Hi, we need an analytical balance for quality-control and university labs that weigh powders and filters into plastic boats and small beakers. Their trouble is static: readings wander for minutes, and a separate ionizing blower takes up bench space and stirs up the powder. So I want one bench balance with a glass draft shield and an ionizer built in that doesn't blow the sample about. It should weigh 220 g in steps of 0.1 mg, wherever on the pan the vessel stands. It should also keep itself calibrated as the room changes between 5 and 40 °C, without anyone handling loose weights.

Vessels go up to 80 mm across and 80 mm tall, and the side openings must be at least 110 mm wide. People usually have a flask or spatula in one hand, so either hand must be able to open the door on the opposite side, with less than 5 N. A 20 N push on the pan must do no harm, and neither must 50 ml spilled in the chamber. Spills get wiped up with water or 70% ethanol. Fingers must be safe from the high voltage, and users must be able to change whatever wears out in the ionizer without tools.

Keep it within 300 mm wide, 520 mm deep and 360 mm high, doors open or shut, and under 9 kg so that one person can carry it. It runs from our 12 V adapter (5.5 x 2.1 mm barrel plug) and sends readings through a 9-pin serial port and a USB type B port. We expect to sell 3,000 a year, and each should cost us no more than 900 euros to build, assembly included. Processes and suppliers are up to you.

**Design reasoning**

**What 0.1 mg in 220 g asks for**

The range holds 220 / 0.0001 = 2.2 million steps. Full load is only 2.16 N, yet the pan must take 20 N. Heat, draughts and the vessel's position must all stay out of the reading.

**Weighing**

1. **Force compensation.** A strain-gauge cell is cheaper, but it resolves on the order of a hundred thousand steps, far too few. Instead a coil in a magnet's gap holds the load at a fixed height, and its current is the reading.

2. **An 11 to 1 lever.** The link pulls 5 mm from the pivot and the coil acts 55.25 mm from it. The coil has 300 turns of 29.85 mm mean diameter, or 28 m of wire; in an estimated 0.34 T it gives 9.6 N/A. The empty pan outweighs the coil end by about 50 g, so full load needs (2.16 + 0.49) / 11.05 / 9.6 = 25 mA. Without the lever it would need at least 276 mA and make over 100 times the heat.

3. **A cell assembled from flexures.** One block with every hinge wire-cut needs no joints, but the long cuts work against the 900 euro aim. I screw thin 7075 flexures to milled 6061 pieces, so wire cutting is limited to short hinges and the corner-trim slits. Guide hinges are 0.1 mm thick; link and pivot hinges are 0.08 mm. Frame, lever and flexures are all aluminium and grow alike.

4. **Parallel guides for off-centre vessels.** Two guides 80 mm apart keep the pillar upright. Each foot of the upper guide sits on a tongue tilted by a push and a pull screw. One turn moves the hinge 0.5 x 3 / 19.5 = 0.08 mm, which trims the corner error.

5. **Cell behind the chamber.** The cell's cover reaches 160 mm above the bench and the pan stands at 50 mm. With the cell below, the pan would rise about 110 mm and the balance would be 436 mm high, against 360 allowed. A load arm therefore runs forward under the floor.

6. **A spring that gives way.** The overload spring is compressed 7.5 mm at about 1.3 N/mm, so 9.8 N. Less 0.9 N for pan, support and cone, the pan sinks at just under 9 N. After 1.5 mm the support lands on the floor plate. The cell then sees about 11 N besides its own weight, which adds 11 / (6 x 0.08) = 23 MPa in the link hinge, where 7075-T6 yields at about 500 MPa.

7. **Its own weight.** The magnet loses roughly 0.04% per kelvin, or 88 mg at full load. A thermistor in the yoke corrects for this, and a built-in weight resets the span. The weight is 24.4 cm³ of stainless steel, about 195 g. A cam of 1.2 mm throw moves the lifter 2.4 x 67 / 35 = 4.6 mm at the weight. The weight lands on the pillar's saddle after 2.5 mm, and the lifter drops 2.1 mm clear.

**Doors for someone with one hand full**

8. **Panes that slide back.** Hinged side doors as long as the 164.5 mm chamber would make the balance over 500 mm wide when open. Sliding panes travel 143 mm beside the rear housing and stay inside the outline. The side panes stand on PTFE tape. One weighs 201 x 253.3 x 3 mm x 2.5 g/cm³ = 382 g, so at a friction of 0.2 it needs about 0.8 N, plus a little for its grip.

9. **One link under the floor.** Two door motors would add drives, sensors and cost. A bent 2.5 mm stainless link joins the two lower handles instead, and a latch in each handle couples it to its own door. With only the far latch up, the near handle opens the far door. Latch play is 0.45 mm in the handle and 0.3 mm in the door arm, so the handles run 1.5 mm past shut.

**Static, spills and fingers**

10. **Discharge above, weigh below.** Needles beside the pan would disturb it with their wind and field. A glass plate 184 mm above the bench splits the chamber. The user holds the sample in front of four needles in the upper part, then sets it on the pan. There is no fan.

11. **Guarded needles that twist out.** Each tungsten needle is moulded into a polycarbonate cage that locks in 45°. The prongs stand 4 mm beyond the tip and leave an opening of about 8 mm. A 12 mm fingertip sinks in less than 2 mm, so about 2 mm remains.

12. **A tray under the floor plate.** It holds about 100 ml. Its kerb is 1 mm lower than the collar round the cone, so it overflows there before liquid reaches the cone's opening. Pan, draft ring and floor plate are stainless steel and lift out.

**How the pieces are made at 3,000 a year**

- *Die-cast A380:* base, bulkhead, cell cover, pan support. Posts and bosses come with the casting; this needs draft and even walls, from 1.5 mm in the pan support to 3 mm in the base. Threads and the base's seats are machined.
- *Injection-moulded:* ABS housing, deck, console, grips and caps; acetal latches; flame-retardant polycarbonate ionizer parts. Side covers, caps, latches and plate supports each fit both sides from one mould.
- *Extruded 6063:* both rails, with grooves and screw ports in the section.
- *Milled 6061:* chassis, pillar, lever and load arm, with inside corners that suit the cutter.
- *Laser-cut sheet, bent where needed:* floor plate, stage, cross link, lifter, brackets and clamps. No press tools.
- *Laser-cut, then wire-cut:* guides and flexures.
- *Turned:* yoke, pole, former, cone, spring seat, cam, poise, weight, ring and feet.
- *Other:* spun pan, wound coil, coil and leaf springs, ground needles, cut and ground glass, die-cut films, standard circuit boards.
- *Bought:* magnet, geared motor, high-voltage module, display, switches, light barrier, thermistor, bubble level, connectors, glide tape, fasteners.

**Order of assembly**

1. Bond magnet and pole into the yoke, and the coil onto its former.
2. Build the cell on jig pins: magnet, coil, lever, pivots, pillar, guides, load arm. The upper link screws come after these, then stop plate, cone, sensors and calibration unit.
3. Fit feet and cross link to the base, then the cell, deck, cell cover and main board.
4. Fit the bulkhead with rails, ionizer and stage, then housing, ports and caps.
5. Lay in the floor plate. Fit handles and doors, pan, ring, electrodes and glass plate.
6. Close with front pane and console, then age and calibrate.

**Check against the brief**

- *220 g in 0.1 mg steps:* capacity met by calculation: even if the coil's 28 m of wire is as thin as its AWG40 leads, about 97 Ω, 25 mA takes only 2.4 V of the 12 V supply. The last digit relies on averaging and on correction curves stored for each balance; to be tested.
- *Anywhere on the pan:* trim provided, to be tested. The spring seat tips at about 2.2 N on the rim, so a full load centred there has almost no margin. Before release a wider seat or a stronger spring must give it more.
- *Self-calibration, 5 to 40 °C:* weight and drive are built in; accuracy to be tested.
- *Vessels 80 x 80 mm:* met. Upright, 93.5 mm passes between ring and glass fins.
- *Side opening 110 mm:* met. It is about 140 mm, or 119 mm past a handle left at the front.
- *Either hand, under 5 N:* the coupling allows it. Estimated under 3 N with both doors coupled; to be tested. The far door may coast its last fraction of a millimetre.
- *20 N on the pan:* met by calculation for a push in the middle; at the rim to be tested, as the loose pan can tip off its support there. A wider support or a catch must hold it first.
- *50 ml spill:* to be tested. The tray holds about 100 ml, but the two screws through its floor have no seals, and liquid spilled on the glass plate may run down outside it. Before release both screws must get seals, and the glass plate must hold 50 ml or shed it into the tray.
- *Water and ethanol:* steel and glass are suitable; the ABS tray is to be tested with ethanol.
- *Static without blowing:* no fan; discharge time to be tested. The panes are plain glass and can hold charge themselves. If that sways the reading, they need an earthed conductive coating.
- *Safe fingers:* not met with an electrode out, otherwise to be tested. The tips are guarded against touch, but 4 kV from a point can spark across the 2 mm that remains: the tips must sit deeper, or the supply's current and stored charge be shown harmless. Also, with an electrode out a finger fits the 12.3 mm socket hole and can reach the contact. Safety there rests on switching the ionizer off and on a low touch current. Before release, insulation must keep the contact out of a finger's reach and too far off to spark to it. The model still lacks this insulation, deeper tips or proof that their sparks are harmless, a spring seat with more margin, a wider support or catch for the pan, the tray's screw seals and a glass plate that holds 50 ml or sheds it into the tray.
- *No tools:* to be tested. The electrodes twist out by hand, but the unlocking torque, estimated at 75 N mm, is uncertain and must be tried on the first mouldings.
- *Size and mass:* met, 259 x 466 x 326 mm and 7.4 kg calculated, against 300 x 520 x 360 mm, doors open or shut, and 9 kg.
- *Adapter and ports:* provided for, with a 9-pin socket and openings for the 5.5 x 2.1 mm barrel plug and the USB type B port; power and data to be tested.
- *900 euros:* not costed; quotes and assembly times have yet to be added up. The assembled cell, shared moulds, laser-cut sheet and purely mechanical door link serve it.

Two more trade-offs remain. The doors seal by overlap, without gaskets. The slotted stage stays above the pan when the glass plate is out, which limits height there to 132 mm and blocks loading straight from above.

design.py (build123d, millimetres) builds the pieces and their assembly, and ends with product, the parts list, where each made piece names the folder of its shop programs. Its other words: bodies: what moves as one, the first standing still; joins: how the copies of a body hold; joints: a tree, each at 0 in the pose drawn; stops: copies that meet at the end of a range; loops: pins that close a linkage; followers: pushed along until they touch; springs: their two ends; order: each copy with the way it comes from, and how far; show: about six seconds of the product at work; bends: pressed aside as the other moves; carries: the load of its use; yearly: how many are made in a year; spec: the ratings, loads, sizes and flows of such a product; harnesses: wires and cables with their ends, holds and runs, cut to length. Part 1 of 4:

FILE: design.py
"""Analytical balance, 220 g x 0.1 mg: force compensation cell, draft shield and ionizer."""
from math import atan, copysign, degrees, radians, sqrt, tan

from build123d import *


# ---- General. The origin lies on the bench, under the middle of the front pane's inner face.
WALL, CAST_WALL, DRAFT = 2.5, 3, 1
GLASS, SHEET, BRACKET, BOARD = 3, 1, 1.5, 1.6
M3, M4, M8, CLEAR_M3, CLEAR_M4, PILOT, BOSS = 3, 4, 8, 3.4, 4.5, 2.3, 6.2
PITCH = {M3: 0.5, M4: 0.7, M8: 1.25}
FRONT, CHAMBER_Y, SEAM_Y, REAR = -3.4, 164.5, 200, 352
PAN_Y, PAN_Z, PAN_D, PAN_T, PAN_RIM, PAN_R = 86.5, 50, 90, 0.8, 5, 2
TRAVEL = 143

# ---- Base and feet
BASE_X, BASE_Z, RIM_Z, DECK_Z = 98, 10, 31, 40.5
BED_Z, UNDER_DECK, FLOOR_Z = BASE_Z + CAST_WALL, DECK_Z - WALL, DECK_Z + SHEET
FRONT_FOOT, FOOT_SEAT, REAR_FEET = (0, 17), 7, [(83.5, 322), (-83.5, 322)]
FOOT_PROFILE = [(0, 0), (5, 0, 4.5), (5, FOOT_SEAT), (1.5, FOOT_SEAT), (1.5, 8.5), (M4 / 2, 8.5), (M4 / 2, 13.2), (1.5, 13.7), (0, 13.7)]
STUD_PROFILE = [(0, 0), (5, 0, 2), (5, 7), (3.1, 7), (3.1, 9.5), (M8 / 2, 9.5), (M8 / 2, 25), (3, 26), (0, 26)]
WHEEL_D, WHEEL_Z, WHEEL_H, WHEEL_LOBES = 38, 2.5, 4.5, 8
LOCK_TAB = [(-21, REAR - 2), (21, REAR - 2), (19, 366, 3), (-19, 366, 3)]
LOCK_Y, EARTH = 359, (-40, 22)
DECK_SCREWS = [(30, 8), (-30, 8)]
BULKHEAD_SCREWS = [(70, 181), (-70, 181), (30, 191), (-30, 191)]
CONSOLE_SCREWS = [(72, 24), (-72, 24)]
CABLE_X, CABLE_Z, CABLE_GAP = -52, 21, 20
HOOK, HOOK_D, POST_D = (0, 185), 12, 17
BULKHEAD_NOSE, COVER_POST = 10, 8  # the posts stand through the deck, so that their screws clamp metal on metal
LEVEL, LEVEL_D, LEVEL_H = (-70, 135), 14, 6
RING_D, RING_T, RING_H = 114.3, 2, 25  # 4 inch pipe size
PEG_D, FLOOR_X, FLOOR_Y = 3, 89, (3, 161.5)
FLOOR_TAB, FLOOR_RELIEF = (15, 12, 8), (83, 12)  # a tab to lift it by, and room for the stiles; behind the console
TRAY_Z, TRAY_END, KERB_Z, CHIMNEY_Z, CHIMNEY_D, CHIMNEY_BORE = 40, 152, 44.5, 45.5, 18, 14
CELL_OPENING, TUNNEL_X, RIB_T = (-40, 40, 204, 337), 20, 1.8
PEGS = [(p.X, p.Y + PAN_Y) for p in (Vector(0, -53).rotate(Axis.Z, a) for a in (0, 120, 240))]

# ---- Bulkhead and rear housing
BULKHEAD_X, BULKHEAD_TOP, BULKHEAD_SILL, TOP_SLOT = 91.5, 299, 6, (-48, 48, 292, 296)
HOUSING_X, HOUSING_REAR_X, SKIRT_X = 89.5, 83, 79.5
HOUSING_FRONT = [(HOUSING_X, DECK_Z), (HOUSING_X, 290.8), (68, 290.8), (68, 278)]
HOUSING_REAR = [(HOUSING_REAR_X, DECK_Z), (HOUSING_REAR_X, 289), (72, 289), (72, 272)]
TOP_SCREWS, SKIRT_SCREWS = [(55, 288), (-55, 288)], [(55, 35.5), (-55, 35.5)]
BAND_Z, BAND_Y, BAND_FRONT, BAND_REAR = 205, 205, 17, 27
BAND_X, BAND_PITCH, BAND_EAR = 65, 56, 5.5
BAND_SCREWS = [(s * BAND_X, BAND_Z + t * BAND_PITCH / 2) for s in (1, -1) for t in (1, -1)]
PORT_BAY, USB_BAY, BAY_Y = (-55, 50, 170, 200), (-30, 50, 217, 256), REAR - 5
POWER_X, JACK_X, SERIAL_X, PORT_Z, CORD_CLIP = 39, 23, -26, 182.5, (28, 23)
USB_AT, USB_PLATE, USB_WINDOW = (8, 240), (-24, 44, 220, 253), (-13, 29, 228, 252)
USB_SCREWS, USB_POSTS, USB_POST_H = [(35, 226), (-19, 248)], [(15, 0), (-15, 0)], 14
USB_STANDOFFS, USB_POST_D = [(USB_AT[0] + u, USB_AT[1] + v) for u, v in USB_POSTS], 4.2

# ---- Draft shield
RAIL_IN, RAIL_OUT, RAIL_Z, RAIL_TOP, RAIL_BEVEL, CAP_T = 82.5, 103, 291, 314, 7, 3
PANE_X, PANE_END, PANE_TOP, TRACK_Z, TRACK_END, PLAY = 92, 204, 294.3, 46, 220, 0.4
TOP_PANE_X, TOP_PANE_Z, GROOVE_X, GLIDE_T = 85.6, 300, 86, 0.5
SIDE_GROOVE = PANE_X - PLAY, PANE_X + GLASS + PLAY, RAIL_Z, RAIL_Z + 4
TOP_GROOVE = RAIL_IN, GROOVE_X, TOP_PANE_Z, TOP_PANE_Z + GLASS + 0.6
FRONT_PANE_X, FRONT_PANE_TOP = 100.5, 310.5
KNOB, KNOB_D, KNOB_H, KNOB_HOLE, BOLT_SEAT = (89, 298), 18, 7.5, 9, 2
RAIL_PORT, CAP_SCREW = (94, 307), (77.5, 283.5)
RAIL_SCREWS, RAIL_SEAT_Z = [(85.3, 172), (85.3, 195)], 287.5
RAIL_OUTLINE = [(RAIL_OUT, RAIL_Z, 0.5), (RAIL_OUT, RAIL_TOP - RAIL_BEVEL, 1), (RAIL_OUT - RAIL_BEVEL, RAIL_TOP, 1),
                (RAIL_IN, RAIL_TOP, 0.5)]
RAIL_VOID = [(97.5, 293, 1), (101, 293, 1), (101, 303, 1), (93, 303, 1), (93, 297, 1), (97.5, 297, 1)]
CAP_EAR = [(RAIL_IN, 298), (77, 292), (72, 292, 1), (72, 278, 1), (84, 278, 1), (90, RAIL_Z)]
ARM_Z, ARM_SKIRT, ARM_TOP, ARM_IN = 95, 311, 326, 103.5
ARM_PLAN = [(56, -3.1), (111, -2.5), (116.5, 15), (110, 174), (103, 174), (76, 118), (70, 17), (56, 16.5)]
ARM_CURVE = [(86, ARM_SKIRT), (55, 294), (36, 270), (23, 235), (18, 185)]
ARM_RAMP = [(54, 319), (68, ARM_TOP + 1), (54, ARM_TOP + 1)]
GRIP_FACE = Plane((122.5, -1, 0), x_dir=Vector(1, 0).rotate(Axis.Z, -20), z_dir=Vector(0, -1).rotate(Axis.Z, -20))
GRIP_PLAN = [(110, -1.5), (132, -1), (132, 17), (115, 17.5)]
GRIP_SLOPE = [(0, 90), (0, 136), (-10, 166), (-30, 168)]
STILE_IN, STILE_OUT, STILE_LAP, STILE_Z, STILE_TOP, STILE_RIB = 89, 97.8, 108.5, 47, 290, 8
STILE_TAB = (83.8, 79)  # its foot, behind the console
DOOR_MAGNET, DOOR_MAGNET_D, DOOR_MAGNET_L = (87, 50.5), 4, 8
TOP_BAR, TOP_TAB = (81.5, 10, 310), (22, 16, 11)
TOP_HANDLE_PLAN, TOP_HANDLE_Z = [(30, 5), (33, 0), (54.8, 0), (54.8, 18), (30, 24)], 320

# ---- Lower handles, latches and cross link
HANDLE_X, HANDLE_Z, HANDLE_TOP, HANDLE_Y = 104, 47, 94, (-2.5, 18)
HANDLE_SLOPE = [(-17.5, 43), (0, 63), (0, 100)]
LATCH_X, LATCH_Y, LATCH_Z, LATCH_W, LATCH_T, LATCH_TRAVEL = 120.5, 8, 85, 7, 3, 5
BUTTON_H, BUTTON_OUT = 3.6, 9
LATCH_FOOT = 68.5
HANDLE_SCREWS = [(LATCH_Y, 53), (LATCH_Y, 60)]
BALL_D, DETENT_D, DETENT_BORE, DETENT_FLOOR = 3, 2, 3.2, 119.5
BALL_X = HANDLE_X + sqrt(BALL_D ** 2 - DETENT_D ** 2) / 2
DETENT_SPRING = dict(wire=0.3, outer=2.6, active_coils=15, free_length=16.5, fitted_length=round(DETENT_FLOOR - BALL_X - 0.97, 2))
LINK_Z, LINK_T, LINK_EAR, LINK_BAR, LINK_END = 14.5, 2.5, (2.5, 21.5), (14, 28), 168
RUNNER_IN, RUNNER_X, RUNNER_OUT, LINK_SLOT = 80, 86, 94.8, 3.7
OVERRUN = 1.5  # the handles run on past shut, so that they close a door in spite of their play
LATCH_LEAD = OVERRUN + 0.5  # a latch finds its door with the handles at their stop
SLOT_Y = (LINK_EAR[0] - OVERRUN, LINK_EAR[1] + TRAVEL)

# ---- Separation plate
PLATE_X, PLATE_Y, PLATE_Z, PLATE_KNOB, PLATE_KNOB_D, PLATE_HOLE = 85.4, (7, 161), 184, (0, 149), 14, 8
PLATE_MID, PLATE_HALF = sum(PLATE_Y) / 2, (PLATE_Y[1] - PLATE_Y[0]) / 2
FIN_Z, LIP, EAR, TAB_L, PLATE_BOLT_L = 160, 7, 11, 44, 8
STAGE_T, STAGE_Y, STAGE_R, STAGE_X, STAGE_SLOTS = 2, 100, 38, 46, (12, 20, 28)
STAGE_SCREWS, LEG_W, LEG_Z = [(28, 158), (-28, 158)], 18, 150
NUT_D, NUT_H, NUT_HOLE, NUT_SHANK = 7.9, 2, 5.4, 1.4  # self-clinching nut M4

# ---- Ionizer
ION_Z, ION_W, ION_H, ION_PROUD = 245.5, 102, 74, 7
SOCKET_X, SOCKET_Z, SOCKET_D, WELL_D, WELL_FLOOR, ION_WALL = 25, 15, 28, 25, 4.5, 2
SOCKETS = [(s * SOCKET_X, t * SOCKET_Z) for s in (1, -1) for t in (1, -1)]
CAGE_D, CAGE_Z, CAGE_H, PRONG_H = 22, 0.6, 12.5, 15
RIDGE_ANGLE, RIDGE_H, CAGE_PLAY = 21, 0.3, 0.1
CATCH_T, CATCH_R, CATCH_SLOT = 1.2, 8.8, 1  # the spring arms that carry the ridges
STEM_D, LUG_R, LUG_W, LUG_WINDOW, LOCK_ANGLE = 12, 8.3, 4, (5.5, 8.6, -2.2, 2.2), 45
NEEDLE_D, NEEDLE_TAIL, NEEDLE_TIP, NEEDLE_BEVEL = 1.5, -6, 11, 18
PANEL_SCREWS, PANEL_SEAT = [(0, 24), (0, -24)], 1
ION_BOARD_Y, ION_BOARD = 180, (148, 72)
ION_BOARD_SCREWS = [(s * 68, t * 30) for s in (1, -1) for t in (1, -1)]
CONTACT_T, CONTACT_W, CONTACT_PATH = 0.2, 4, [(15, -2.6), (15, 0.1), (10, 0.1), (4, 4.9), (-2.5, 4.9)]
CONTACT_LEGS, LEG_HOLE = [(x + copysign(CONTACT_PATH[0][0], x), y) for x, y in SOCKETS], 2
LAMP_X, HV_SIZE = 62, (26, 38, 14)

# ---- Weighing cell. Frame, lever and flexures are all aluminium and grow alike; nothing on the lever is iron.
CELL_X, GUIDE_X, JIG_PIN = 20, 19, 3
GUIDE_T, GUIDE_HINGE_T, GUIDE_HINGE_L, FLEX_T, HINGE_T, HINGE_L = 2, 0.1, 2, 0.5, 0.08, 3
PILLAR_Y, COLUMN_Y, CELL_Z, CELL_TOP = (208, 220), (314, 332), 29.5, 107.5
PILLAR_MID, COLUMN_MID = sum(PILLAR_Y) / 2, sum(COLUMN_Y) / 2
GUIDE_HINGES, GUIDE_WINDOW, GUIDE_END = (223, 312), (-11, 11, 229, 306), 324
PILLAR_SCREWS, GUIDE_SCREWS = [(11, PILLAR_MID), (-11, PILLAR_MID)], [(x, GUIDE_END - 5) for x in (15, 7, -7, -15)]
TONGUE_T, TONGUE_WEB, WEB_Z, TONGUE_X, TRIM_Y, TRIM_Z, PUSH_SCREW_L = 7, (307.5, 310.5), (106, 107), 2, 328.5, 97, 12
PUSH_SCREWS, PULL_SCREWS = [(7, TRIM_Y), (-7, TRIM_Y)], [(15, TRIM_Y), (-15, TRIM_Y)]
LINK_Y, PIVOT_Y, POISE_Y, COIL_Y, FLAG_Y, LEVER_END = 223, 228, 242, 283, 319, 335  # lever ratio 11 to 1
LEVER_Z, LEVER_T, TAIL_X, PIVOT_X, PIVOT_Z, STRIP_W = 74, 6, 1.5, 15, 83, 8
LEVER_MID = LEVER_Z + LEVER_T / 2
HANGER_Z = 2 * PIVOT_Z - LEVER_MID  # the upper screws of pivots and link
SEAT_Z, SHELF_Z, BRIDGE_Z, BRIDGE_TOP, THROAT_R = 33, 45, 86, 98, 8.5
BRIDGE_MID = (BRIDGE_Z + BRIDGE_TOP) / 2
LINK_FOOT, LINK_HINGES = 52, (59, PIVOT_Z)  # level with the pivot, so that a lean of the link leaves the ratio alone
LINK_X, LINK_WAIST, LINK_SCREW_X, STRIP_END = 7, 3, 3.5, 4
HORN_Y, HORN_TOP = (LINK_Y + SHEET, PIVOT_Y - FLEX_T), HANGER_Z + STRIP_END  # the link hangs on it between two clamps
CELL_SCREWS, YOKE_SCREWS = [(0, 240), (0, 296)], [(8, -5), (-8, -5)]
YOKE_D, YOKE_H, YOKE_BORE, YOKE_FLOOR, MAGNET_D, MAGNET_H, POLE_D, POLE_H = 39, 24, 32, 8, 24, 10, 26, 8
RECESS_D, RECESS, YOKE_SPIGOT, FORMER_SPIGOT, SPIGOT_L, SLIP = 24.1, 1, 8, 5, 2, 0.04  # these centre the coil in its gap
FORMER_BORE, FORMER_D, FORMER_H, FORMER_TOP, COIL_D, COIL_H = 27, 28.6, 12, 4, 31, 6
FORMER_HUB, FORMER_STEP = 9, 2.5  # keeps the coil end light: the empty pan outweighs it by 50 g
PROBE_D, PROBE_Z, PROBE_L = 2, 4, 14
TUNNEL_D, DRIVER_D, OPTIC_D, APERTURE = 14, 7, 4.7, 1
SPACER_D, SPACER_L, CAN_L = 7.9, 11, 5
STOP_GAP, STOP_SCREWS = 0.4, [(12, LEVER_MID), (-12, LEVER_MID)]
LOAD_ARM_T, LOAD_ARM_W = 6, 16
LOAD_ARM_Z = CELL_Z - GUIDE_T - LOAD_ARM_T
SEAT_R, SEAT_T, SEAT_PILOT, SEAT_STEM = 15, 1.5, 6, 4.5
CONE_Z, CONE_COLLAR, CONE_SEAT, OVERLOAD = 36, 38, [(3.1, 42.5), (2.3, 47.5)], 1.5
OVERLOAD_SPRING = dict(wire=0.8, outer=9, active_coils=5, free_length=18, fitted_length=CONE_COLLAR - LOAD_ARM_Z - LOAD_ARM_T)
SENSOR_BOARD, SENSOR_SCREWS = (240, 330, 34, 85), [(COLUMN_MID, 64), (246, 39)]
COVER_X, COVER_Y, COVER_TOP, COVER_SCREWS = 46, (200.5, 341), 160, [(53, 268), (-53, 268)]
GROMMETS = [(-19, 248), (28, 244)]  # the cell's plugs pass them
MAIN_Z, MAIN_BOARD = 174.4, (-58, 58, 260, 344)
MAIN_SCREWS = [(s * 36, y) for s in (1, -1) for y in (276, 320)]
SERIAL_PITCH = 25  # D-sub 9
SERIAL_LOCKS = [(SERIAL_X + s * SERIAL_PITCH / 2, MAIN_BOARD[3] - 9.2) for s in (1, -1)]

# ---- Calibration unit
WEIGHT_AT, WEIGHT_D, WEIGHT_L, JOURNAL_D, TIP_D, JOURNAL_L, WEIGHT_DROP = (223, 133), 31, 31, 8, 6, 13, 2.5
LIFTER_PIVOT, LIFTER_X, LIFTER_TOP, LIFTER_BRIDGE, PIN_D, PIN_HOLE = (290, 132), (-22.5, 24.75), 146, (262, 282), 4, 4.1
CLIP_GROOVE, CLIP_SLOT, CLIP_D, CLIP_T = 3.2, 0.65, 7, 0.6  # DIN 6799
CAM_AT, CAM_D, CAM_T, CAM_X, CAM_THROW = (255, 118), 14, 8.5, 23.2, 1.2
LIFTER_Z = CAM_AT[1] + CAM_THROW + CAM_D / 2
SET_SCREW_AT, SET_SCREW_L = 5, 6
CHEEK_SCREWS = [(246, BRIDGE_MID), (268, BRIDGE_MID)]
CHEEK = [(238, 87, 2), (276, 87, 2), (297, 126, 2), (297, 139, 2), (240, 139, 2), (232, 142, 2), (213, 142, 2),
         (213, 121, 2), (238, 114, 2)]
HOLDER_T, HOLDER_W, HOLDER_KNEE, HOLDER_SCREWS = 0.5, 14, 256, [(0, 262), (0, 272)]
SADDLE_VEE, LIFTER_VEE = WEIGHT_AT[1] - WEIGHT_DROP - JOURNAL_D / sqrt(2), WEIGHT_AT[1] - TIP_D / sqrt(2)

# ---- Console, in the frame of its sloping face
SLOPE, CONSOLE_TOP, CONSOLE_Z = 17, 55, 9.5
FACE = Location((0, FRONT, CONSOLE_TOP), (SLOPE, 0, 0))
CONSOLE_SIDE, CONSOLE_NOSE, CONSOLE_R = [(119, 5), (116.5, -45), (110, -95)], -101.5, 9
CONSOLE_SEAM = Plane((0, CONSOLE_NOSE, -8), x_dir=(1, 0, 0), z_dir=Vector(0, 0, 1).rotate(Axis.X, -9))
OVERLAY_SIDE, OVERLAY_NOSE, OVERLAY_T, NAME_STRIP = [(110.5, -4), (108.5, -48), (103.5, -91)], -96, 0.25, -14.5
WINDOW, DISPLAY_W = (-86, 58, -63, -24), -9.75
WINDOW_T, WINDOW_LAP, DISPLAY_H, DISPLAY_HOLE = 1, 5, 8, 1
DISPLAY_PINS = [(x, -48 + 2.54 * k) for x in WINDOW[:2] for k in range(4)]
KEYS = [(-83.5 + 33.2 * k, -81) for k in range(6)] + [(84, -54), (85.5, -33)]
KEY_SIZE, KEY_LEAN, KEY_TRAVEL, KEY_T = (11.3, 7.2), 15, 0.25, 0.5
CASE_SCREWS = [(-66.9, -81), (-0.5, -81), (65.9, -81), (102, -43), (-102, -43)]
TOWER_FLOOR, RIB_OFFSET = 2, 7
CONSOLE_RIB = [(FRONT - 1, CONSOLE_Z + 1), (FRONT - 1, 30), (-15, 30), (-64, 14), (-66, CONSOLE_Z + 1)]

# ---- Harnesses: their nets from pin 1 on
WIRES = {"Console": "+5V GND SDA SCL DOOR_R DOOR_L", "Sensor": "+5VA GND PD_A PD_B TEMP COIL_A COIL_B",
         "Motor": "+12V MOTOR_LOW +5V GND COUNT", "Ionizer": "+12V ION_LOW", "USB": "GND USB_RX USB_TX", "Coil": "COIL_A COIL_B", "Emitter": "LED GND"}

# ---- Gear motor, from its data sheet
N20_W = 12  # width
N20_H = 10  # thickness over the flats
N20_GEARS = 9  # gearbox length
N20_CAN = 15  # motor length behind the gearbox
N20_BACK = 32  # length behind the front, terminals or encoder included
N20_SHAFT = 3  # shaft diameter
N20_FLAT = 2.5  # shaft over its flat
N20_SHAFT_L = 10  # shaft length from the front
N20_BOSS = 4  # boss round the shaft, diameter
N20_BOSS_H = 0.8  # boss height
N20_APART = 9  # the two M1.6 threads, centre to centre
N20_ENCODER = 12  # width of the encoder's board, 0 without

# ---- Tactile switch, from its data sheet
TACT_W = 6  # body, both ways
TACT_H = 9.5  # height of the button's top over the board
TACT_HB = 3.5  # height of the body over the board
TACT_BUTTON = 3.5  # button diameter
TACT_RIM = 9.5  # height of the button's round part; below H if a square head for a cap stands on it
TACT_SQ = 0.0  # side of the square head, 0 if none
TACT_PX = 8  # terminals apart along x, middle of hole or pad
TACT_PY = 4.5  # terminals apart along y
TACT_LEG = 0.7  # terminal width
TACT_PIN = 0  # terminal length below the board's top, 0 for surface mount
TACT_SPAN = 9  # width over the terminals

# ---- Grommet, from its data sheet
RUBBER_HOLE = 16  # hole in the panel
RUBBER_T = 2  # panel thickness
RUBBER_BORE = 12  # bore, for the cable
RUBBER_OD = 21  # flange diameter
RUBBER_F = 2  # flange thickness, each side
RUBBER_H = 6  # height over all
RUBBER_SKIN = 0  # skin that closes the bore at the outer face, 0 if open

ADD, CUT, KEEP = Mode.ADD, Mode.SUBTRACT, Mode.INTERSECT
DRILL, TAP, REAM = "drill", "tap", "ream"
ORIGIN = [(0, 0)]


# ======== Sketch planes and features
def level(z):
    return Plane.XY.offset(z)


def across(y):
    """Sketches in x and z; depth runs toward the front."""
    return Plane.XZ.offset(-y)


def side(x):
    return Plane.YZ.offset(x)


def rect(u0, u1, v0, v1, r=0):
    return [(u0, v0, r), (u1, v0, r), (u1, v1, r), (u0, v1, r)]


def grown(box, by):
    return box[0] - by, box[1] + by, box[2] - by, box[3] + by


def both(half):
    """The symmetric outline of a right half."""
    return half + [(-u, *rest) for u, *rest in reversed(half)]


def outline(corners, inset=0):
    """A sketch through corners (u, v) or (u, v, radius)."""
    with BuildSketch() as sketch:
        with BuildLine():
            Polyline(*[c[:2] for c in corners], close=True)
        make_face()
        for u, v, r in (c for c in corners if len(c) == 3 and c[2]):
            fillet(sketch.vertices().sort_by_distance((u, v, 0))[0], r)
        if inset:
            offset(amount=-inset, kind=Kind.INTERSECTION)
    return sketch.sketch


def pad(plane, shape, depth, draft=0, mode=ADD):
    """Extrudes corners or a sketch from a plane; the draft narrows it on its way."""
    for face in (outline(shape) if isinstance(shape, list) else shape).faces():
        solid = Solid.extrude(face, (0, 0, depth))
        if draft:
            flanks = solid.faces().filter_by(Plane.XY, reverse=True)
            solid = solid.draft(flanks, Plane.XY, draft if depth > 0 else -draft)
        add(plane * solid, mode=mode)


def bosses(plane, places, d, depth, draft=0, mode=ADD):
    with BuildSketch() as circles:
        with Locations(*places):
            Circle(d / 2)
    pad(plane, circles.sketch, depth, draft, mode)


def holes(plane, places, d, depth, draft=0):
    bosses(plane, places, d, depth, draft, CUT)


def round_edges(piece, axis, at, r):
    add(piece.part.fillet(r, piece.edges().filter_by_position(axis, at - 0.01, at + 0.01)), mode=Mode.REPLACE)


def turned(profile, mode=ADD):
    """Revolves corners (r, z) about z."""
    revolve((Plane.XZ * outline(profile)).faces(), Axis.Z, mode=mode)


def bent(path, t, r):
    """The section of sheet t thick along a middle line, with inside radius r."""
    points = [Vector(p) for p in path]
    ways = [(b - a).normalized() for a, b in zip(points, points[1:])]
    left, right = [], []
    for p, a, b in zip(points, ways[:1] + ways, ways + ways[-1:]):
        mitre = (a + b).rotate(Axis.Z, 90) * (t / 2 / (1 + a.dot(b)))
        turn = a.cross(b).Z
        radii = (0, 0) if a == b else (r, r + t) if turn > 0 else (r + t, r)
        left.append(((p + mitre).X, (p + mitre).Y, radii[0]))
        right.append(((p - mitre).X, (p - mitre).Y, radii[1]))
    return left + right[::-1]


def plate(corners, t, bores=()):
    """A flat piece on z = 0 with holes (places, diameter)."""
    with BuildPart() as piece:
        pad(Plane.XY, corners, t)
        for places, d in bores:
            holes(Plane.XY, places, d, t)
    return piece.part


def drilled(blank, table):
    """Holes from rows of (kind, plane, places, diameter, depth); the tap drill goes three pitches deeper."""
    with BuildPart() as piece:
        add(blank)
        for kind, plane, places, d, depth in table:
            holes(plane, places, d, depth)
            if kind == TAP:
                holes(plane, places, d - PITCH[d], depth + copysign(3 * PITCH[d], depth))
    return piece.part


def cut_across(blank, pockets):
    """Cuts outlines in y and z right through."""
    with BuildPart() as piece:
        add(blank)
        for pocket in pockets:
            pad(side(-CELL_X), pocket, 2 * CELL_X, mode=CUT)
    return piece.part


def threaded_tip(z, length):
    """The corners (r, z) of an M3 tip, from its relief at a shoulder to the axis."""
    way, root = copysign(1, length), 1.1
    return [(root, z), (root, z + 1.5 * way), (M3 / 2, z + 1.5 * way), (M3 / 2, z + length - 0.4 * way), (root, z + length), (0, z + length)]


def round_piece(profile):
    with BuildPart() as piece:
        turned(profile)
    return piece.part


def other_hand(part):
    return part.mirror(Plane.YZ)


# ======== Base, deck and feet
def base_casting():
    inner = BASE_X - 2.4
    with BuildPart() as base:
        pad(level(BASE_Z), rect(-BASE_X - 0.4, BASE_X + 0.4, FRONT, REAR, 4), RIM_Z - BASE_Z, DRAFT)
        pad(level(RIM_Z), rect(-inner, inner, FRONT + 2.8, REAR - 2.8, 2), BED_Z - RIM_Z, 2, CUT)
        round_edges(base, Axis.Z, BED_Z, 1)
        pad(level(BASE_Z), LOCK_TAB, CAST_WALL, DRAFT)
        for x in (RUNNER_X, -RUNNER_X):  # ways of the cross link; they and the walls beside them are greased
            pad(level(BED_Z), rect(x - 1.5, x + 1.5, -1, LINK_END + TRAVEL), LINK_Z - BED_Z, 5)
        for x, _ in CONSOLE_SCREWS:
            pad(level(BED_Z), rect(x - 6, x + 6, -1.5, 4, 1), RIM_Z - BED_Z - 1, 2)
        for x, _ in SKIRT_SCREWS:
            pad(level(BED_Z), rect(x - 6, x + 6, REAR - 9, REAR - 2.2, 1), DECK_Z - BED_Z, DRAFT)
        pad(level(BED_Z), rect(EARTH[0] - 6, EARTH[0] + 6, REAR - 7, REAR - 1.5, 1), 15, 2)
        bosses(level(BED_Z), [FRONT_FOOT], 11, 0.7, 5)
        bosses(level(BASE_Z), [FRONT_FOOT], 11, FOOT_SEAT - BASE_Z, 5)
        bosses(level(BED_Z), REAR_FEET, 15, 11, 2)
        holes(level(BED_Z + 11), REAR_FEET, 6.4, -11 - CAST_WALL, 2)
        bosses(level(BED_Z), DECK_SCREWS, 7.5, UNDER_DECK - BED_Z, 1.5)
        bosses(level(BED_Z), COVER_SCREWS, COVER_POST, DECK_Z - BED_Z, 1.5)
        for places, top in ((BULKHEAD_SCREWS, UNDER_DECK), (CELL_SCREWS, SEAT_Z)):  # hollow posts
            bosses(level(BED_Z), places, POST_D, top - BED_Z, 2)
            holes(level(BASE_Z), places, 11.5, top - CAST_WALL - BASE_Z, 2)
        bosses(level(UNDER_DECK), BULKHEAD_SCREWS, BULKHEAD_NOSE, WALL, 2)
        pad(level(RIM_Z), rect(CABLE_X - CABLE_GAP / 2, CABLE_X + CABLE_GAP / 2, -8, 3), CABLE_Z - RIM_Z, 3, CUT)
        holes(level(BED_Z), [(0, LOCK_Y)], 8, -CAST_WALL, 5)
        holes(level(BED_Z), [(14, LOCK_Y + 2), (-14, LOCK_Y + 2)], 4, -CAST_WALL, 5)
    return base.part


BASE_HOLES = [(TAP, level(FOOT_SEAT), [FRONT_FOOT], M4, 8.5), (TAP, level(BASE_Z), REAR_FEET, M8, 17),
              (TAP, level(UNDER_DECK), DECK_SCREWS, M3, -8), (TAP, level(DECK_Z), COVER_SCREWS, M3, -8.5),
              (TAP, across(FRONT), CONSOLE_SCREWS, M4, -9), (TAP, across(REAR), [EARTH], M4, 9),
              (TAP, across(REAR - WALL), SKIRT_SCREWS, M3, 8), (DRILL, level(DECK_Z), BULKHEAD_SCREWS, CLEAR_M4, -7.5),
              (DRILL, level(SEAT_Z), CELL_SCREWS, CLEAR_M4, -5), (DRILL, level(BASE_Z), [HOOK], HOOK_D, 5)]


def make_base():
    return drilled(base_casting(), BASE_HOLES)


DECK_NOTCH = rect(-SKIRT_X - 0.5, SKIRT_X + 0.5, REAR - 10, REAR + 5)


def make_deck():
    """Its tray holds 100 ml of a spill, and overflows at the kerb before the collar round the cone is reached."""
    inner, track, low = BASE_X - WALL, PANE_X + GLASS + PLAY, LINK_Z + LINK_T + 0.5
    _, cell_x, cell_front, cell_back = grown(CELL_OPENING, RIB_T + 0.7)
    tunnel = both([(TUNNEL_X, PAN_Y - TUNNEL_X, 8), (TUNNEL_X, cell_front), (cell_x, cell_front, 5), (cell_x, cell_back, 5)])
    with BuildPart() as skirt:  # keeps draughts from the link's slots off the load arm and the cell
        pad(level(UNDER_DECK), tunnel, low - UNDER_DECK, 0.6)
        pad(level(UNDER_DECK), outline(tunnel, RIB_T), low - UNDER_DECK, -0.6, CUT)
    with BuildPart() as deck:
        pad(level(RIM_Z), rect(-BASE_X, BASE_X, FRONT, REAR, 3), DECK_Z - RIM_Z, DRAFT)
        pad(level(RIM_Z), rect(-inner, inner, FRONT + WALL, REAR - WALL, 1), UNDER_DECK - RIM_Z, DRAFT, CUT)
        round_edges(deck, Axis.Z, UNDER_DECK, 0.7)
        pad(level(RIM_Z), rect(-100, 100, *SLOT_Y), LINK_SLOT, mode=CUT)  # slots of the cross link
        add(skirt.part)
        pad(level(RIM_Z), DECK_NOTCH, DECK_Z - RIM_Z, DRAFT, CUT)
        pad(level(DECK_Z), rect(PLAY - PANE_X, PANE_X - PLAY, 0.1, CHAMBER_Y - 0.3), KERB_Z - DECK_Z, DRAFT)
        pad(level(DECK_Z), rect(*grown((-FLOOR_X, FLOOR_X, *FLOOR_Y), 0.6)), KERB_Z - DECK_Z, -DRAFT, CUT)
        # The floor plate lies on the tray's rear land and on the heads of the two deck screws, which stand proud and earth it
        pad(level(DECK_Z), rect(*grown((-FLOOR_X, FLOOR_X, FLOOR_Y[0], TRAY_END), 0.6)), TRAY_Z - DECK_Z, DRAFT, CUT)
        for s in (1, -1):
            pad(level(DECK_Z), rect(s * track, s * (track + 2), 0.5, TRACK_END), TRACK_Z - DECK_Z, DRAFT)
            pad(level(DECK_Z), rect(s * 91.7, s * 96.5, PANE_END + TRAVEL, REAR - 0.8), 3)  # door stop
            rib = rect(s * RUNNER_X - RIB_T / 2, s * RUNNER_X + RIB_T / 2, 2, LINK_END + TRAVEL)  # holds the cross link down
            pad(level(UNDER_DECK), rib, low - UNDER_DECK, 0.6)
        bosses(level(TRAY_Z), PEGS, PEG_D, CHIMNEY_Z - TRAY_Z, DRAFT)
        bosses(level(TRAY_Z), [(0, PAN_Y)], CHIMNEY_D, CHIMNEY_Z - TRAY_Z, DRAFT)
        holes(level(UNDER_DECK), [(0, PAN_Y)], CHIMNEY_BORE, CHIMNEY_Z - UNDER_DECK, DRAFT)
        bosses(level(UNDER_DECK), [LEVEL], LEVEL_D + 4.5, FLOOR_Z - LEVEL_H - 2 - UNDER_DECK, DRAFT)
        holes(level(FLOOR_Z), [LEVEL], LEVEL_D + 0.4, -LEVEL_H, DRAFT)
        pad(level(DECK_Z), rect(*CELL_OPENING, 4), -WALL, mode=CUT)
        holes(level(DECK_Z), [(CABLE_X - 10, SEAM_Y + 20)], 16, -WALL)
        holes(level(DECK_Z), BULKHEAD_SCREWS, BULKHEAD_NOSE + 1, -WALL)
        holes(level(DECK_Z), COVER_SCREWS, COVER_POST, -WALL)
        with Locations(*[(x, y, DECK_Z) for x, y in DECK_SCREWS]):
            CounterSinkHole(CLEAR_M3 / 2, 3.36, WALL, 90)
    return deck.part


def make_floor_plate():
    (tab_x, tab_y, tab_h), (front, back), (x, y) = FLOOR_TAB, FLOOR_Y, FLOOR_RELIEF
    root = tab_y + 4
    plan = both([(tab_x + 2, root, 0.5), (tab_x + 2, front, 1), (x, front, 2), (x, y, 2), (FLOOR_X, y, 2), (FLOOR_X, back, 2)])
    with BuildPart() as floor:
        add(plate(plan, SHEET, [([(0, PAN_Y)], CHIMNEY_D + 0.6), (PEGS, PEG_D + 0.5), ([LEVEL], LEVEL_D + 1)]))
        pad(side(-tab_x), bent([(root, SHEET / 2), (tab_y, SHEET / 2), (tab_y, tab_h)], SHEET, SHEET), 2 * tab_x)
    return floor.part


def make_glide():
    """Low-friction tape under a side pane."""
    return plate(rect(-GLASS / 2, GLASS / 2, CAP_T, PANE_END + TRAVEL - 1), GLIDE_T)


def make_cord_clip():
    with BuildPart() as clip:
        pad(Plane.XY, rect(-5, 5, -7, 7, 1), 1)
        pad(across(3), bent([(-3, 1), (-3, 5.5), (3, 5.5), (3, 3)], 1, 1.5), 6)
    return clip.part


def make_draft_ring():
    return round_piece(rect(RING_D / 2 - RING_T, RING_D / 2, 0, RING_H))


def make_front_foot():
    return round_piece(FOOT_PROFILE)


def make_foot_stud():
    return round_piece(STUD_PROFILE)


def make_foot_wheel():
    with BuildSketch() as lobes:
        Circle(WHEEL_D / 2)
        with PolarLocations(WHEEL_D / 2 + 2, WHEEL_LOBES, 180 / WHEEL_LOBES):
            Circle(4.5, mode=CUT)
        fillet(lobes.vertices(), 1.5)
    with BuildPart() as wheel:
        pad(level(WHEEL_Z), lobes.sketch, WHEEL_H, DRAFT)
        top = WHEEL_Z + WHEEL_H
        turned([(7.5, top), (8, top - 2, 0.8), (13.5, top - 2, 0.8), (14, top)], CUT)
        add(make_foot_stud(), mode=CUT)
    return wheel.part


# ======== Bulkhead and housing
def on_ionizer(places):
    return [(x, ION_Z + z) for x, z in places]


def bulkhead_casting():
    depth, back = SEAM_Y - CHAMBER_Y, CHAMBER_Y + CAST_WALL
    room = [(BULKHEAD_X - WALL, DECK_Z + BULKHEAD_SILL, 2), (BULKHEAD_X - WALL, RAIL_SEAT_Z), (RAIL_IN - 3.5, RAIL_SEAT_Z, 1),
            (RAIL_IN - 3.5, BULKHEAD_TOP - WALL, 2)]
    with BuildPart() as wall:
        pad(level(DECK_Z), both([(BULKHEAD_X - 0.7, CHAMBER_Y, 2), (BULKHEAD_X, SEAM_Y)]), RAIL_Z - DECK_Z)
        pad(across(SEAM_Y), both([(RAIL_IN, RAIL_Z), (RAIL_IN - 0.3, BULKHEAD_TOP)]), depth)  # lines the rails up
        pad(across(SEAM_Y), both(room), SEAM_Y - back, DRAFT, CUT)
        round_edges(wall, Axis.Y, back, 1)
        pad(across(back), rect(*grown(TOP_SLOT, 2), 1), -2, 3)
        pad(across(CHAMBER_Y), rect(*TOP_SLOT, 1), -CAST_WALL, 3, CUT)
        bosses(across(back), TOP_SCREWS, 8, back - SEAM_Y, 1.5)
        bosses(across(back), on_ionizer(ION_BOARD_SCREWS), 7.5, back - ION_BOARD_Y, 2)
        bosses(across(back), STAGE_SCREWS, 8, -3, 5)
        with BuildSketch() as windows:
            with Locations((SOCKET_X, ION_Z), (-SOCKET_X, ION_Z)):
                SlotCenterToCenter(2 * SOCKET_Z, SOCKET_D + 1.5, rotation=90)
        pad(across(back), windows.sketch, CAST_WALL, 5, CUT)
        holes(across(back), on_ionizer(PANEL_SCREWS + [(LAMP_X, 0)]), 4, CAST_WALL, 5)
        holes(across(CHAMBER_Y), on_ionizer(PANEL_SCREWS), BOSS + 0.8, -PANEL_SEAT, 5)
    return wall.part


BULKHEAD_HOLES = [(TAP, across(CHAMBER_Y), STAGE_SCREWS, M3, -7.5), (TAP, across(SEAM_Y), TOP_SCREWS, M3, 8),
                  (TAP, across(ION_BOARD_Y), on_ionizer(ION_BOARD_SCREWS), M3, 8), (TAP, level(DECK_Z), BULKHEAD_SCREWS, M4, 8),
                  (DRILL, level(RAIL_Z), both(RAIL_SCREWS), CLEAR_M3, -5)]


def make_bulkhead():
    return drilled(bulkhead_casting(), BULKHEAD_HOLES)


def housing_body(wall=0.0):
    """The housing's outer form, or with a wall the room inside it."""
    with BuildPart() as body:
        for y, half in ((SEAM_Y, HOUSING_FRONT), (REAR - wall, HOUSING_REAR)):
            with BuildSketch(across(y)):
                add(outline(both([(half[0][0], DECK_Z - wall)] + half[1:]), wall))
        loft(ruled=True)
    return body.part


def band(gap):
    """The tapered side opening, about its middle height."""
    return [(BAND_Y + gap, gap - BAND_FRONT), (REAR + 2, gap - BAND_REAR), (REAR + 2, BAND_REAR - gap), (BAND_Y + gap, BAND_FRONT - gap)]


def make_housing():
    inside = REAR - WALL
    with BuildPart() as housing:
        add(housing_body())
        for y, x, high in ((SEAM_Y, 91.3, 4), (REAR, 89.7, 2.4)):  # foot ledges
            with BuildSketch(across(y)):
                add(outline(rect(-x, x, DECK_Z, DECK_Z + high)))
        loft(ruled=True)
        pad(across(SEAM_Y), rect(0.5 - RAIL_IN, RAIL_IN - 0.5, 275, BULKHEAD_TOP, 1), -WALL)
        pad(across(REAR), rect(-SKIRT_X, SKIRT_X, RIM_Z + 0.2, DECK_Z), WALL)
        add(housing_body(WALL), mode=CUT)
        for bay in (PORT_BAY, USB_BAY):
            pad(across(inside), rect(*grown(bay, WALL), 4), REAR - BAY_Y, 3)
            pad(across(REAR), rect(*bay, 2), REAR - BAY_Y, 3, CUT)
        bosses(across(inside), BAND_SCREWS, BOSS, 5, DRAFT)
        bosses(across(inside), both([CAP_SCREW]), 7.5, 4, DRAFT)
        bosses(across(BAY_Y - WALL), USB_SCREWS, BOSS, 4.5, DRAFT)
        holes(across(REAR), BAND_SCREWS + both([CAP_SCREW]) + USB_SCREWS, PILOT, 12)
        holes(across(REAR), SKIRT_SCREWS, CLEAR_M3, WALL)
        holes(across(SEAM_Y), TOP_SCREWS, CLEAR_M3, -WALL)
        holes(across(BAY_Y), [(POWER_X, PORT_Z), (JACK_X, PORT_Z)], 14, WALL)  # 5.5 x 2.1 barrel plug, 3.5 jack plug
        pad(across(BAY_Y), rect(SERIAL_X - 16.5, SERIAL_X + 16.5, PORT_Z - 7.5, PORT_Z + 7.5, 1), WALL, mode=CUT)  # D-sub 9
        pad(across(BAY_Y), rect(*USB_WINDOW, 1), WALL, mode=CUT)
        for s in (1, -1):
            pad(side(s * (HOUSING_REAR_X - WALL)), [(y, BAND_Z + z) for y, z in band(0)], s * 12, mode=CUT)
    return housing.part


def housing_x(y):
    return HOUSING_X + (HOUSING_REAR_X - HOUSING_X) * (y - SEAM_Y) / (REAR - SEAM_Y)


def make_side_cover():
    skin, back, tip, fade = 2.2, REAR + 2, SEAM_Y + 1, 290
    plan = [(housing_x(BAND_Y), BAND_Y), (housing_x(back), back, 1.5), (BAND_X, back), (BAND_X, REAR),
            (HOUSING_REAR_X - skin, REAR), (housing_x(BAND_Y) - skin, BAND_Y)]
    tongue = [(housing_x(tip) - 4.2, tip), (housing_x(tip) - 2.9, tip), (housing_x(BAND_Y + 0.3) - 2.6, BAND_Y + 0.3),
              (housing_x(BAND_Y) - 1, BAND_Y + 0.3), (housing_x(fade) - 1.9, fade)]
    with BuildPart() as rib:  # tucks behind the housing's wall
        pad(level(-4), tongue, 8)
        pad(side(0), [(tip, -1), (fade, -2), (fade, 2), (tip, 1)], 100, mode=KEEP)
    with BuildPart() as cover:
        pad(level(-BAND_REAR), plan, 2 * BAND_REAR)
        pad(side(0), band(0.3), 100, mode=KEEP)
        add(rib.part)
        pad(across(back), rect(BAND_X - BAND_EAR, BAND_X + BAND_EAR, -BAND_PITCH / 2 - 6, BAND_PITCH / 2 + 6, 1.5), 2)
        holes(across(back), [(BAND_X, BAND_PITCH / 2), (BAND_X, -BAND_PITCH / 2)], CLEAR_M3, 2)
    return cover.part


USB_PLATE_HOLES = [(DRILL, level(SHEET), USB_STANDOFFS, USB_POST_D, -3)]  # a clinched hole needs a drill's tolerance


def usb_plate_blank():
    x, z = USB_AT
    with BuildPart() as panel:
        add(plate(rect(*USB_PLATE, 2), SHEET, [(USB_SCREWS, CLEAR_M3)]))
        pad(Plane.XY, rect(x - 7.4, x + 7.4, z - 7, z + 7, 0.5), SHEET, mode=CUT)  # USB type B
    return panel.part


def make_usb_plate():
    return drilled(usb_plate_blank(), USB_PLATE_HOLES)


# ======== Draft shield
def rail_section():
    near, far, _, deep = SIDE_GROOVE
    corners = [(RAIL_IN, RAIL_Z, 0.5), (near, RAIL_Z, 0.4), (near, deep, 0.4), (far, deep, 0.4), (far, RAIL_Z, 0.4)] + RAIL_OUTLINE
    for low, high in ((306.5, 311), TOP_GROOVE[2:]):
        corners += [(RAIL_IN, high, 0.4), (GROOVE_X, high, 0.4), (GROOVE_X, low, 0.4), (RAIL_IN, low, 0.4)]
    return corners


RAIL_HOLES = [(TAP, across(CAP_T), [KNOB], M4, -10), (TAP, across(REAR), [RAIL_PORT], M4, 10), (TAP, level(RAIL_Z), RAIL_SCREWS, M3, 5.2)]


def rail_extrusion():
    with BuildPart() as rail:
        pad(across(REAR), rail_section(), REAR - CAP_T)
        pad(across(REAR), RAIL_VOID, REAR, mode=CUT)
        holes(across(REAR), [KNOB, RAIL_PORT], M4 - PITCH[M4], REAR)  # screw ports
    return rail.part


def make_right_rail():
    return drilled(rail_extrusion(), RAIL_HOLES)


def make_left_rail():
    return other_hand(make_right_rail())


def make_front_cap():
    with BuildPart() as cap:
        add(plate([(RAIL_IN, RAIL_Z, 0.5)] + RAIL_OUTLINE, CAP_T, [([KNOB], CLEAR_M4)]))
        for groove in (SIDE_GROOVE, TOP_GROOVE):  # the doors slide out through these once the front is off
            pad(Plane.XY, rect(*grown(groove, 0.1)), CAP_T, mode=CUT)
    return cap.part


def make_rear_cap():
    return plate(RAIL_OUTLINE + CAP_EAR, CAP_T, [([RAIL_PORT], CLEAR_M4), ([CAP_SCREW], CLEAR_M3)])


FRONT_PANE = both([(FRONT_PANE_X, DECK_Z + 0.8), (FRONT_PANE_X, FRONT_PANE_TOP - 5), (FRONT_PANE_X - 5, FRONT_PANE_TOP)])
SIDE_PANE = rect(CAP_T, PANE_END, DECK_Z + GLIDE_T, PANE_TOP)
TOP_PANE = rect(-TOP_PANE_X, TOP_PANE_X, CAP_T, REAR - TRAVEL)
SEPARATION_PLATE = rect(-PLATE_X, PLATE_X, *PLATE_Y)
FIN = both([(PLATE_HALF - 11, FIN_Z, 6), (PLATE_HALF + 1, FIN_Z + 8, 6), (PLATE_HALF + 1, PLATE_Z - WALL)])


def make_front_pane():
    return plate(FRONT_PANE, GLASS, [(both([KNOB]), KNOB_HOLE)])


def make_side_pane():
    return plate(SIDE_PANE, GLASS)


def make_top_pane():
    return plate(TOP_PANE, GLASS)


def make_knob_bolt(length=16):
    """ISO 4017 M4."""
    with BuildPart() as bolt:
        with BuildSketch():
            RegularPolygon(3.5, 6, major_radius=False)
        extrude(amount=2.8)
        bosses(Plane.XY, ORIGIN, M4, -length)
    return bolt.part


def thumb_knob(profile):
    """A knob moulded over a bolt's head; its spigot lines the hole in the glass, with play."""
    with BuildPart() as knob:
        turned(profile)
        add(Pos(0, 0, BOLT_SEAT) * make_knob_bolt(), mode=CUT)
        bosses(Plane.XY, ORIGIN, 7.8, -WALL)
        holes(level(-WALL), ORIGIN, 5.4, WALL + BOLT_SEAT, DRAFT)
    return knob.part


def make_pane_knob():
    r, under = KNOB_D / 2, KNOB_H - WALL
    return thumb_knob([(0, 0), (5.9, 0), (6, under), (r - 1.7, under), (r - 1.6, 2), (r, 2), (r - 0.2, KNOB_H, 1.2), (0, KNOB_H)])


def arm_body(wall=0.0):
    """The door arm's plan from top to foot, or with a wall the room inside it."""
    with BuildPart() as body:
        pad(level(ARM_SKIRT), outline(ARM_PLAN, wall), ARM_TOP - ARM_SKIRT - wall, DRAFT)
        pad(level(ARM_SKIRT), outline(ARM_PLAN, wall), ARM_Z - ARM_SKIRT)
        if not wall:
            chamfer(body.edges().group_by(Axis.Z)[-1], 1.2)
        pad(across(30), [(x, z - 1.2 * wall) for x, z in ARM_RAMP], 40, mode=CUT)
    return body.part


def trim_to_grip(slope, wall=0.0):
    """Cuts away what lies outside the slanted face that the fingers hold."""
    edge = [(u - wall, z) for u, z in slope]
    pad(GRIP_FACE.offset(-40), edge + [(edge[-1][0], 200), (30, 200), (30, edge[0][1])], 80, mode=CUT)


def make_right_arm():
    with BuildPart() as grip:
        pad(level(ARM_Z), GRIP_PLAN, 80)
        trim_to_grip(GRIP_SLOPE)
    with BuildPart() as hollow:
        pad(side(ARM_IN), rect(1, 14.5, ARM_Z + WALL, 160), 30, DRAFT)
        trim_to_grip(GRIP_SLOPE, WALL)
    over_rail = [(40, 90), (ARM_IN, 90), (ARM_IN, RAIL_TOP - RAIL_BEVEL + 0.3), (RAIL_OUT - RAIL_BEVEL + 0.3, RAIL_TOP + 0.5),
                 (RAIL_IN - 0.5, RAIL_TOP + 0.5), (RAIL_IN - 0.7, ARM_SKIRT), (40, ARM_SKIRT)]
    with BuildPart() as arm:
        add(arm_body())
        with BuildSketch(side(0)):
            with BuildLine():
                Spline(*ARM_CURVE)
                Polyline(ARM_CURVE[-1], (ARM_CURVE[-1][0], 0), (SEAM_Y, 0), (SEAM_Y, ARM_SKIRT), ARM_CURVE[0])
            make_face()
        extrude(amount=130, both=True, mode=CUT)
        add(grip.part)
        add([arm_body(WALL), hollow.part], mode=CUT)
        pad(across(SEAM_Y), over_rail, SEAM_Y + 10, mode=CUT)
        slot = LATCH_W / 2 + 0.3  # takes the latch
        pad(level(ARM_Z), rect(ARM_IN, LATCH_X + 0.8, LATCH_Y - slot, LATCH_Y + slot), 3, mode=CUT)
    return arm.part


def make_left_arm():
    return other_hand(make_right_arm())


def make_right_stile():
    x, z = STILE_TAB
    face = [(x, STILE_Z), (STILE_OUT, STILE_Z), (STILE_OUT, ARM_Z + 0.5), (STILE_LAP, ARM_Z + 0.5), (STILE_LAP, STILE_TOP),
            (STILE_IN, STILE_TOP), (STILE_IN, z), (x, z)]
    with BuildPart() as stile:
        pad(across(CAP_T), face, CAP_T)
        for rib in (PANE_X - 2.2, PANE_X + GLASS + 0.2):  # the pane is bonded between two ribs
            pad(across(CAP_T), rect(rib, rib + 2, STILE_Z, STILE_TOP), -STILE_RIB, 0.6)
        bosses(across(CAP_T), [DOOR_MAGNET], 6.3, -DOOR_MAGNET_L, 0.6)
        holes(across(CAP_T), [DOOR_MAGNET], DOOR_MAGNET_D + 0.15, -DOOR_MAGNET_L, -0.6)
    return stile.part


def make_left_stile():
    return other_hand(make_right_stile())


def top_handle_body(wall=0.0):
    foot = TOP_PANE_Z + GLASS
    bar_x, bar_y, bar_z = TOP_BAR
    wide, narrow, deep = TOP_TAB
    with BuildPart() as body:
        pad(level(foot), outline(rect(-bar_x, bar_x, 0, bar_y), wall), bar_z - foot - wall, DRAFT)
        pad(level(foot), outline(both(TOP_HANDLE_PLAN), wall), TOP_HANDLE_Z - foot - wall, DRAFT)
        lean = (ARM_TOP - wall - foot) * tan(radians(DRAFT))
        for z, x, y in ((foot, wide, 0), (ARM_TOP - wall, narrow, lean)):
            with BuildSketch(level(z)):
                add(outline(rect(-x, x, y, deep - y), wall))
        loft(ruled=True)
    return body.part


def make_top_handle():
    with BuildPart() as handle:
        add(top_handle_body())
        add(top_handle_body(2), mode=CUT)
        pad(level(TOP_PANE_Z), rect(-TOP_BAR[0], TOP_BAR[0], 0, 2), GLASS)  # covers the pane's edge
    return handle.part


# ======== Lower handles, latches and cross link
def handle_body(wall=0.0):
    with BuildPart() as body:
        pad(side(HANDLE_X), rect(*grown((*HANDLE_Y, HANDLE_Z, HANDLE_TOP), -wall), 1), 28, DRAFT)
        trim_to_grip(HANDLE_SLOPE, wall)
    return body.part

def make_right_handle():
    guide = LATCH_W / 2 + 0.45
    low = LATCH_Z - LATCH_TRAVEL - BUTTON_H / 2
    with BuildPart() as room:
        add(handle_body(WALL))
        pad(side(HANDLE_X + 28), rect(-5, 20, LATCH_FOOT, LATCH_FOOT + 2.2), -28, 0.6, CUT)  # rib that guides the latch
        holes(side(HANDLE_X + 28), HANDLE_SCREWS, BOSS + 0.4, -28, 0.6)
        pad(side(HANDLE_X + 28), rect(LATCH_Y - 2, LATCH_Y + 2, *[z for _, z in HANDLE_SCREWS]), -28, 0.6, CUT)
        bosses(side(HANDLE_X), HANDLE_SCREWS, PILOT, 28, 0.6)
        add(handle_body(WALL), mode=KEEP)
    with BuildPart() as handle:
        add(handle_body())
        add(room.part, mode=CUT)
        pad(level(HANDLE_Z), [(111, -4), (111, -1.6), (132, -1.1), (132, -4)], 50, mode=CUT)  # step in line with the arm
        pad(side(HANDLE_X), rect(-4, -1.3, HANDLE_Z, CONSOLE_TOP + 1), 28, -DRAFT, CUT)  # clears the console
        pad(side(HANDLE_X), rect(LATCH_Y - guide, LATCH_Y + guide, LATCH_FOOT - 2.5, 100), LATCH_X - HANDLE_X, DRAFT, CUT)
        pad(side(LATCH_X), rect(LATCH_Y - guide, LATCH_Y + guide, low, LATCH_Z + BUTTON_H / 2), 12, mode=CUT)
    return handle.part


def make_left_handle():
    return other_hand(make_right_handle())


def make_latch():
    half = LATCH_W / 2
    with BuildPart() as latch:
        pad(side(0), both([(half, LATCH_FOOT - LATCH_Z), (half, 14 - LATCH_LEAD), (half - LATCH_LEAD, 14)]), -LATCH_T)
        pad(side(0), rect(-half, half, -BUTTON_H / 2, BUTTON_H / 2, 0.6), BUTTON_OUT, 0.6)
        mouth = HANDLE_X + 0.3 - LATCH_X
        bosses(side(-LATCH_T), ORIGIN, 6.4, mouth + LATCH_T, DRAFT)
        web = rect(-1.1, 1.1, LATCH_FOOT - LATCH_Z, HANDLE_TOP - 1 - LATCH_Z)  # runs on the cross link, so that the latch can't cock
        pad(side(-LATCH_T), web, mouth + LATCH_T, 0.6)
        holes(side(mouth), ORIGIN, DETENT_BORE, DETENT_FLOOR - LATCH_X - mouth, 0.6)
    return latch.part


DETENT_HOLES = [(DRILL, side(s * HANDLE_X), [(LATCH_Y, LATCH_Z), (LATCH_Y, LATCH_Z - LATCH_TRAVEL)], DETENT_D, -4 * s) for s in (1, -1)]


def cross_link_blank():
    upright, step, riser = HANDLE_X - LINK_T / 2, RIM_Z + LINK_SLOT / 2, 91
    path = both([(upright, HANDLE_TOP - 1), (upright, step), (riser, step), (riser, LINK_Z + LINK_T / 2)])
    neck, relief = riser - 4.5, LINK_EAR[1] + LINK_T
    plan = [(neck, LINK_EAR[0]), (neck, relief, 1), (RUNNER_OUT, relief, 1), (RUNNER_OUT, LINK_END, 2),
            (RUNNER_IN, LINK_END, 2), (RUNNER_IN, LINK_BAR[1], 8)]
    with BuildPart() as link:
        pad(across(LINK_EAR[1]), bent(path, LINK_T, LINK_T), LINK_EAR[1] - LINK_EAR[0])
        pad(level(LINK_Z), both(plan), LINK_T)
        pad(level(LINK_Z), both([(RUNNER_IN, -5), (RUNNER_IN, 6.5, 1), (RUNNER_IN - 40, LINK_BAR[0])]), LINK_T, mode=CUT)
        holes(side(-110), HANDLE_SCREWS, CLEAR_M3, 220)
    return link.part


def make_cross_link():
    return drilled(cross_link_blank(), DETENT_HOLES)


# ======== Separation plate
def make_separation_plate():
    return plate(SEPARATION_PLATE, GLASS, [([PLATE_KNOB], PLATE_HOLE)])


def make_fin():
    return plate(FIN, GLASS)
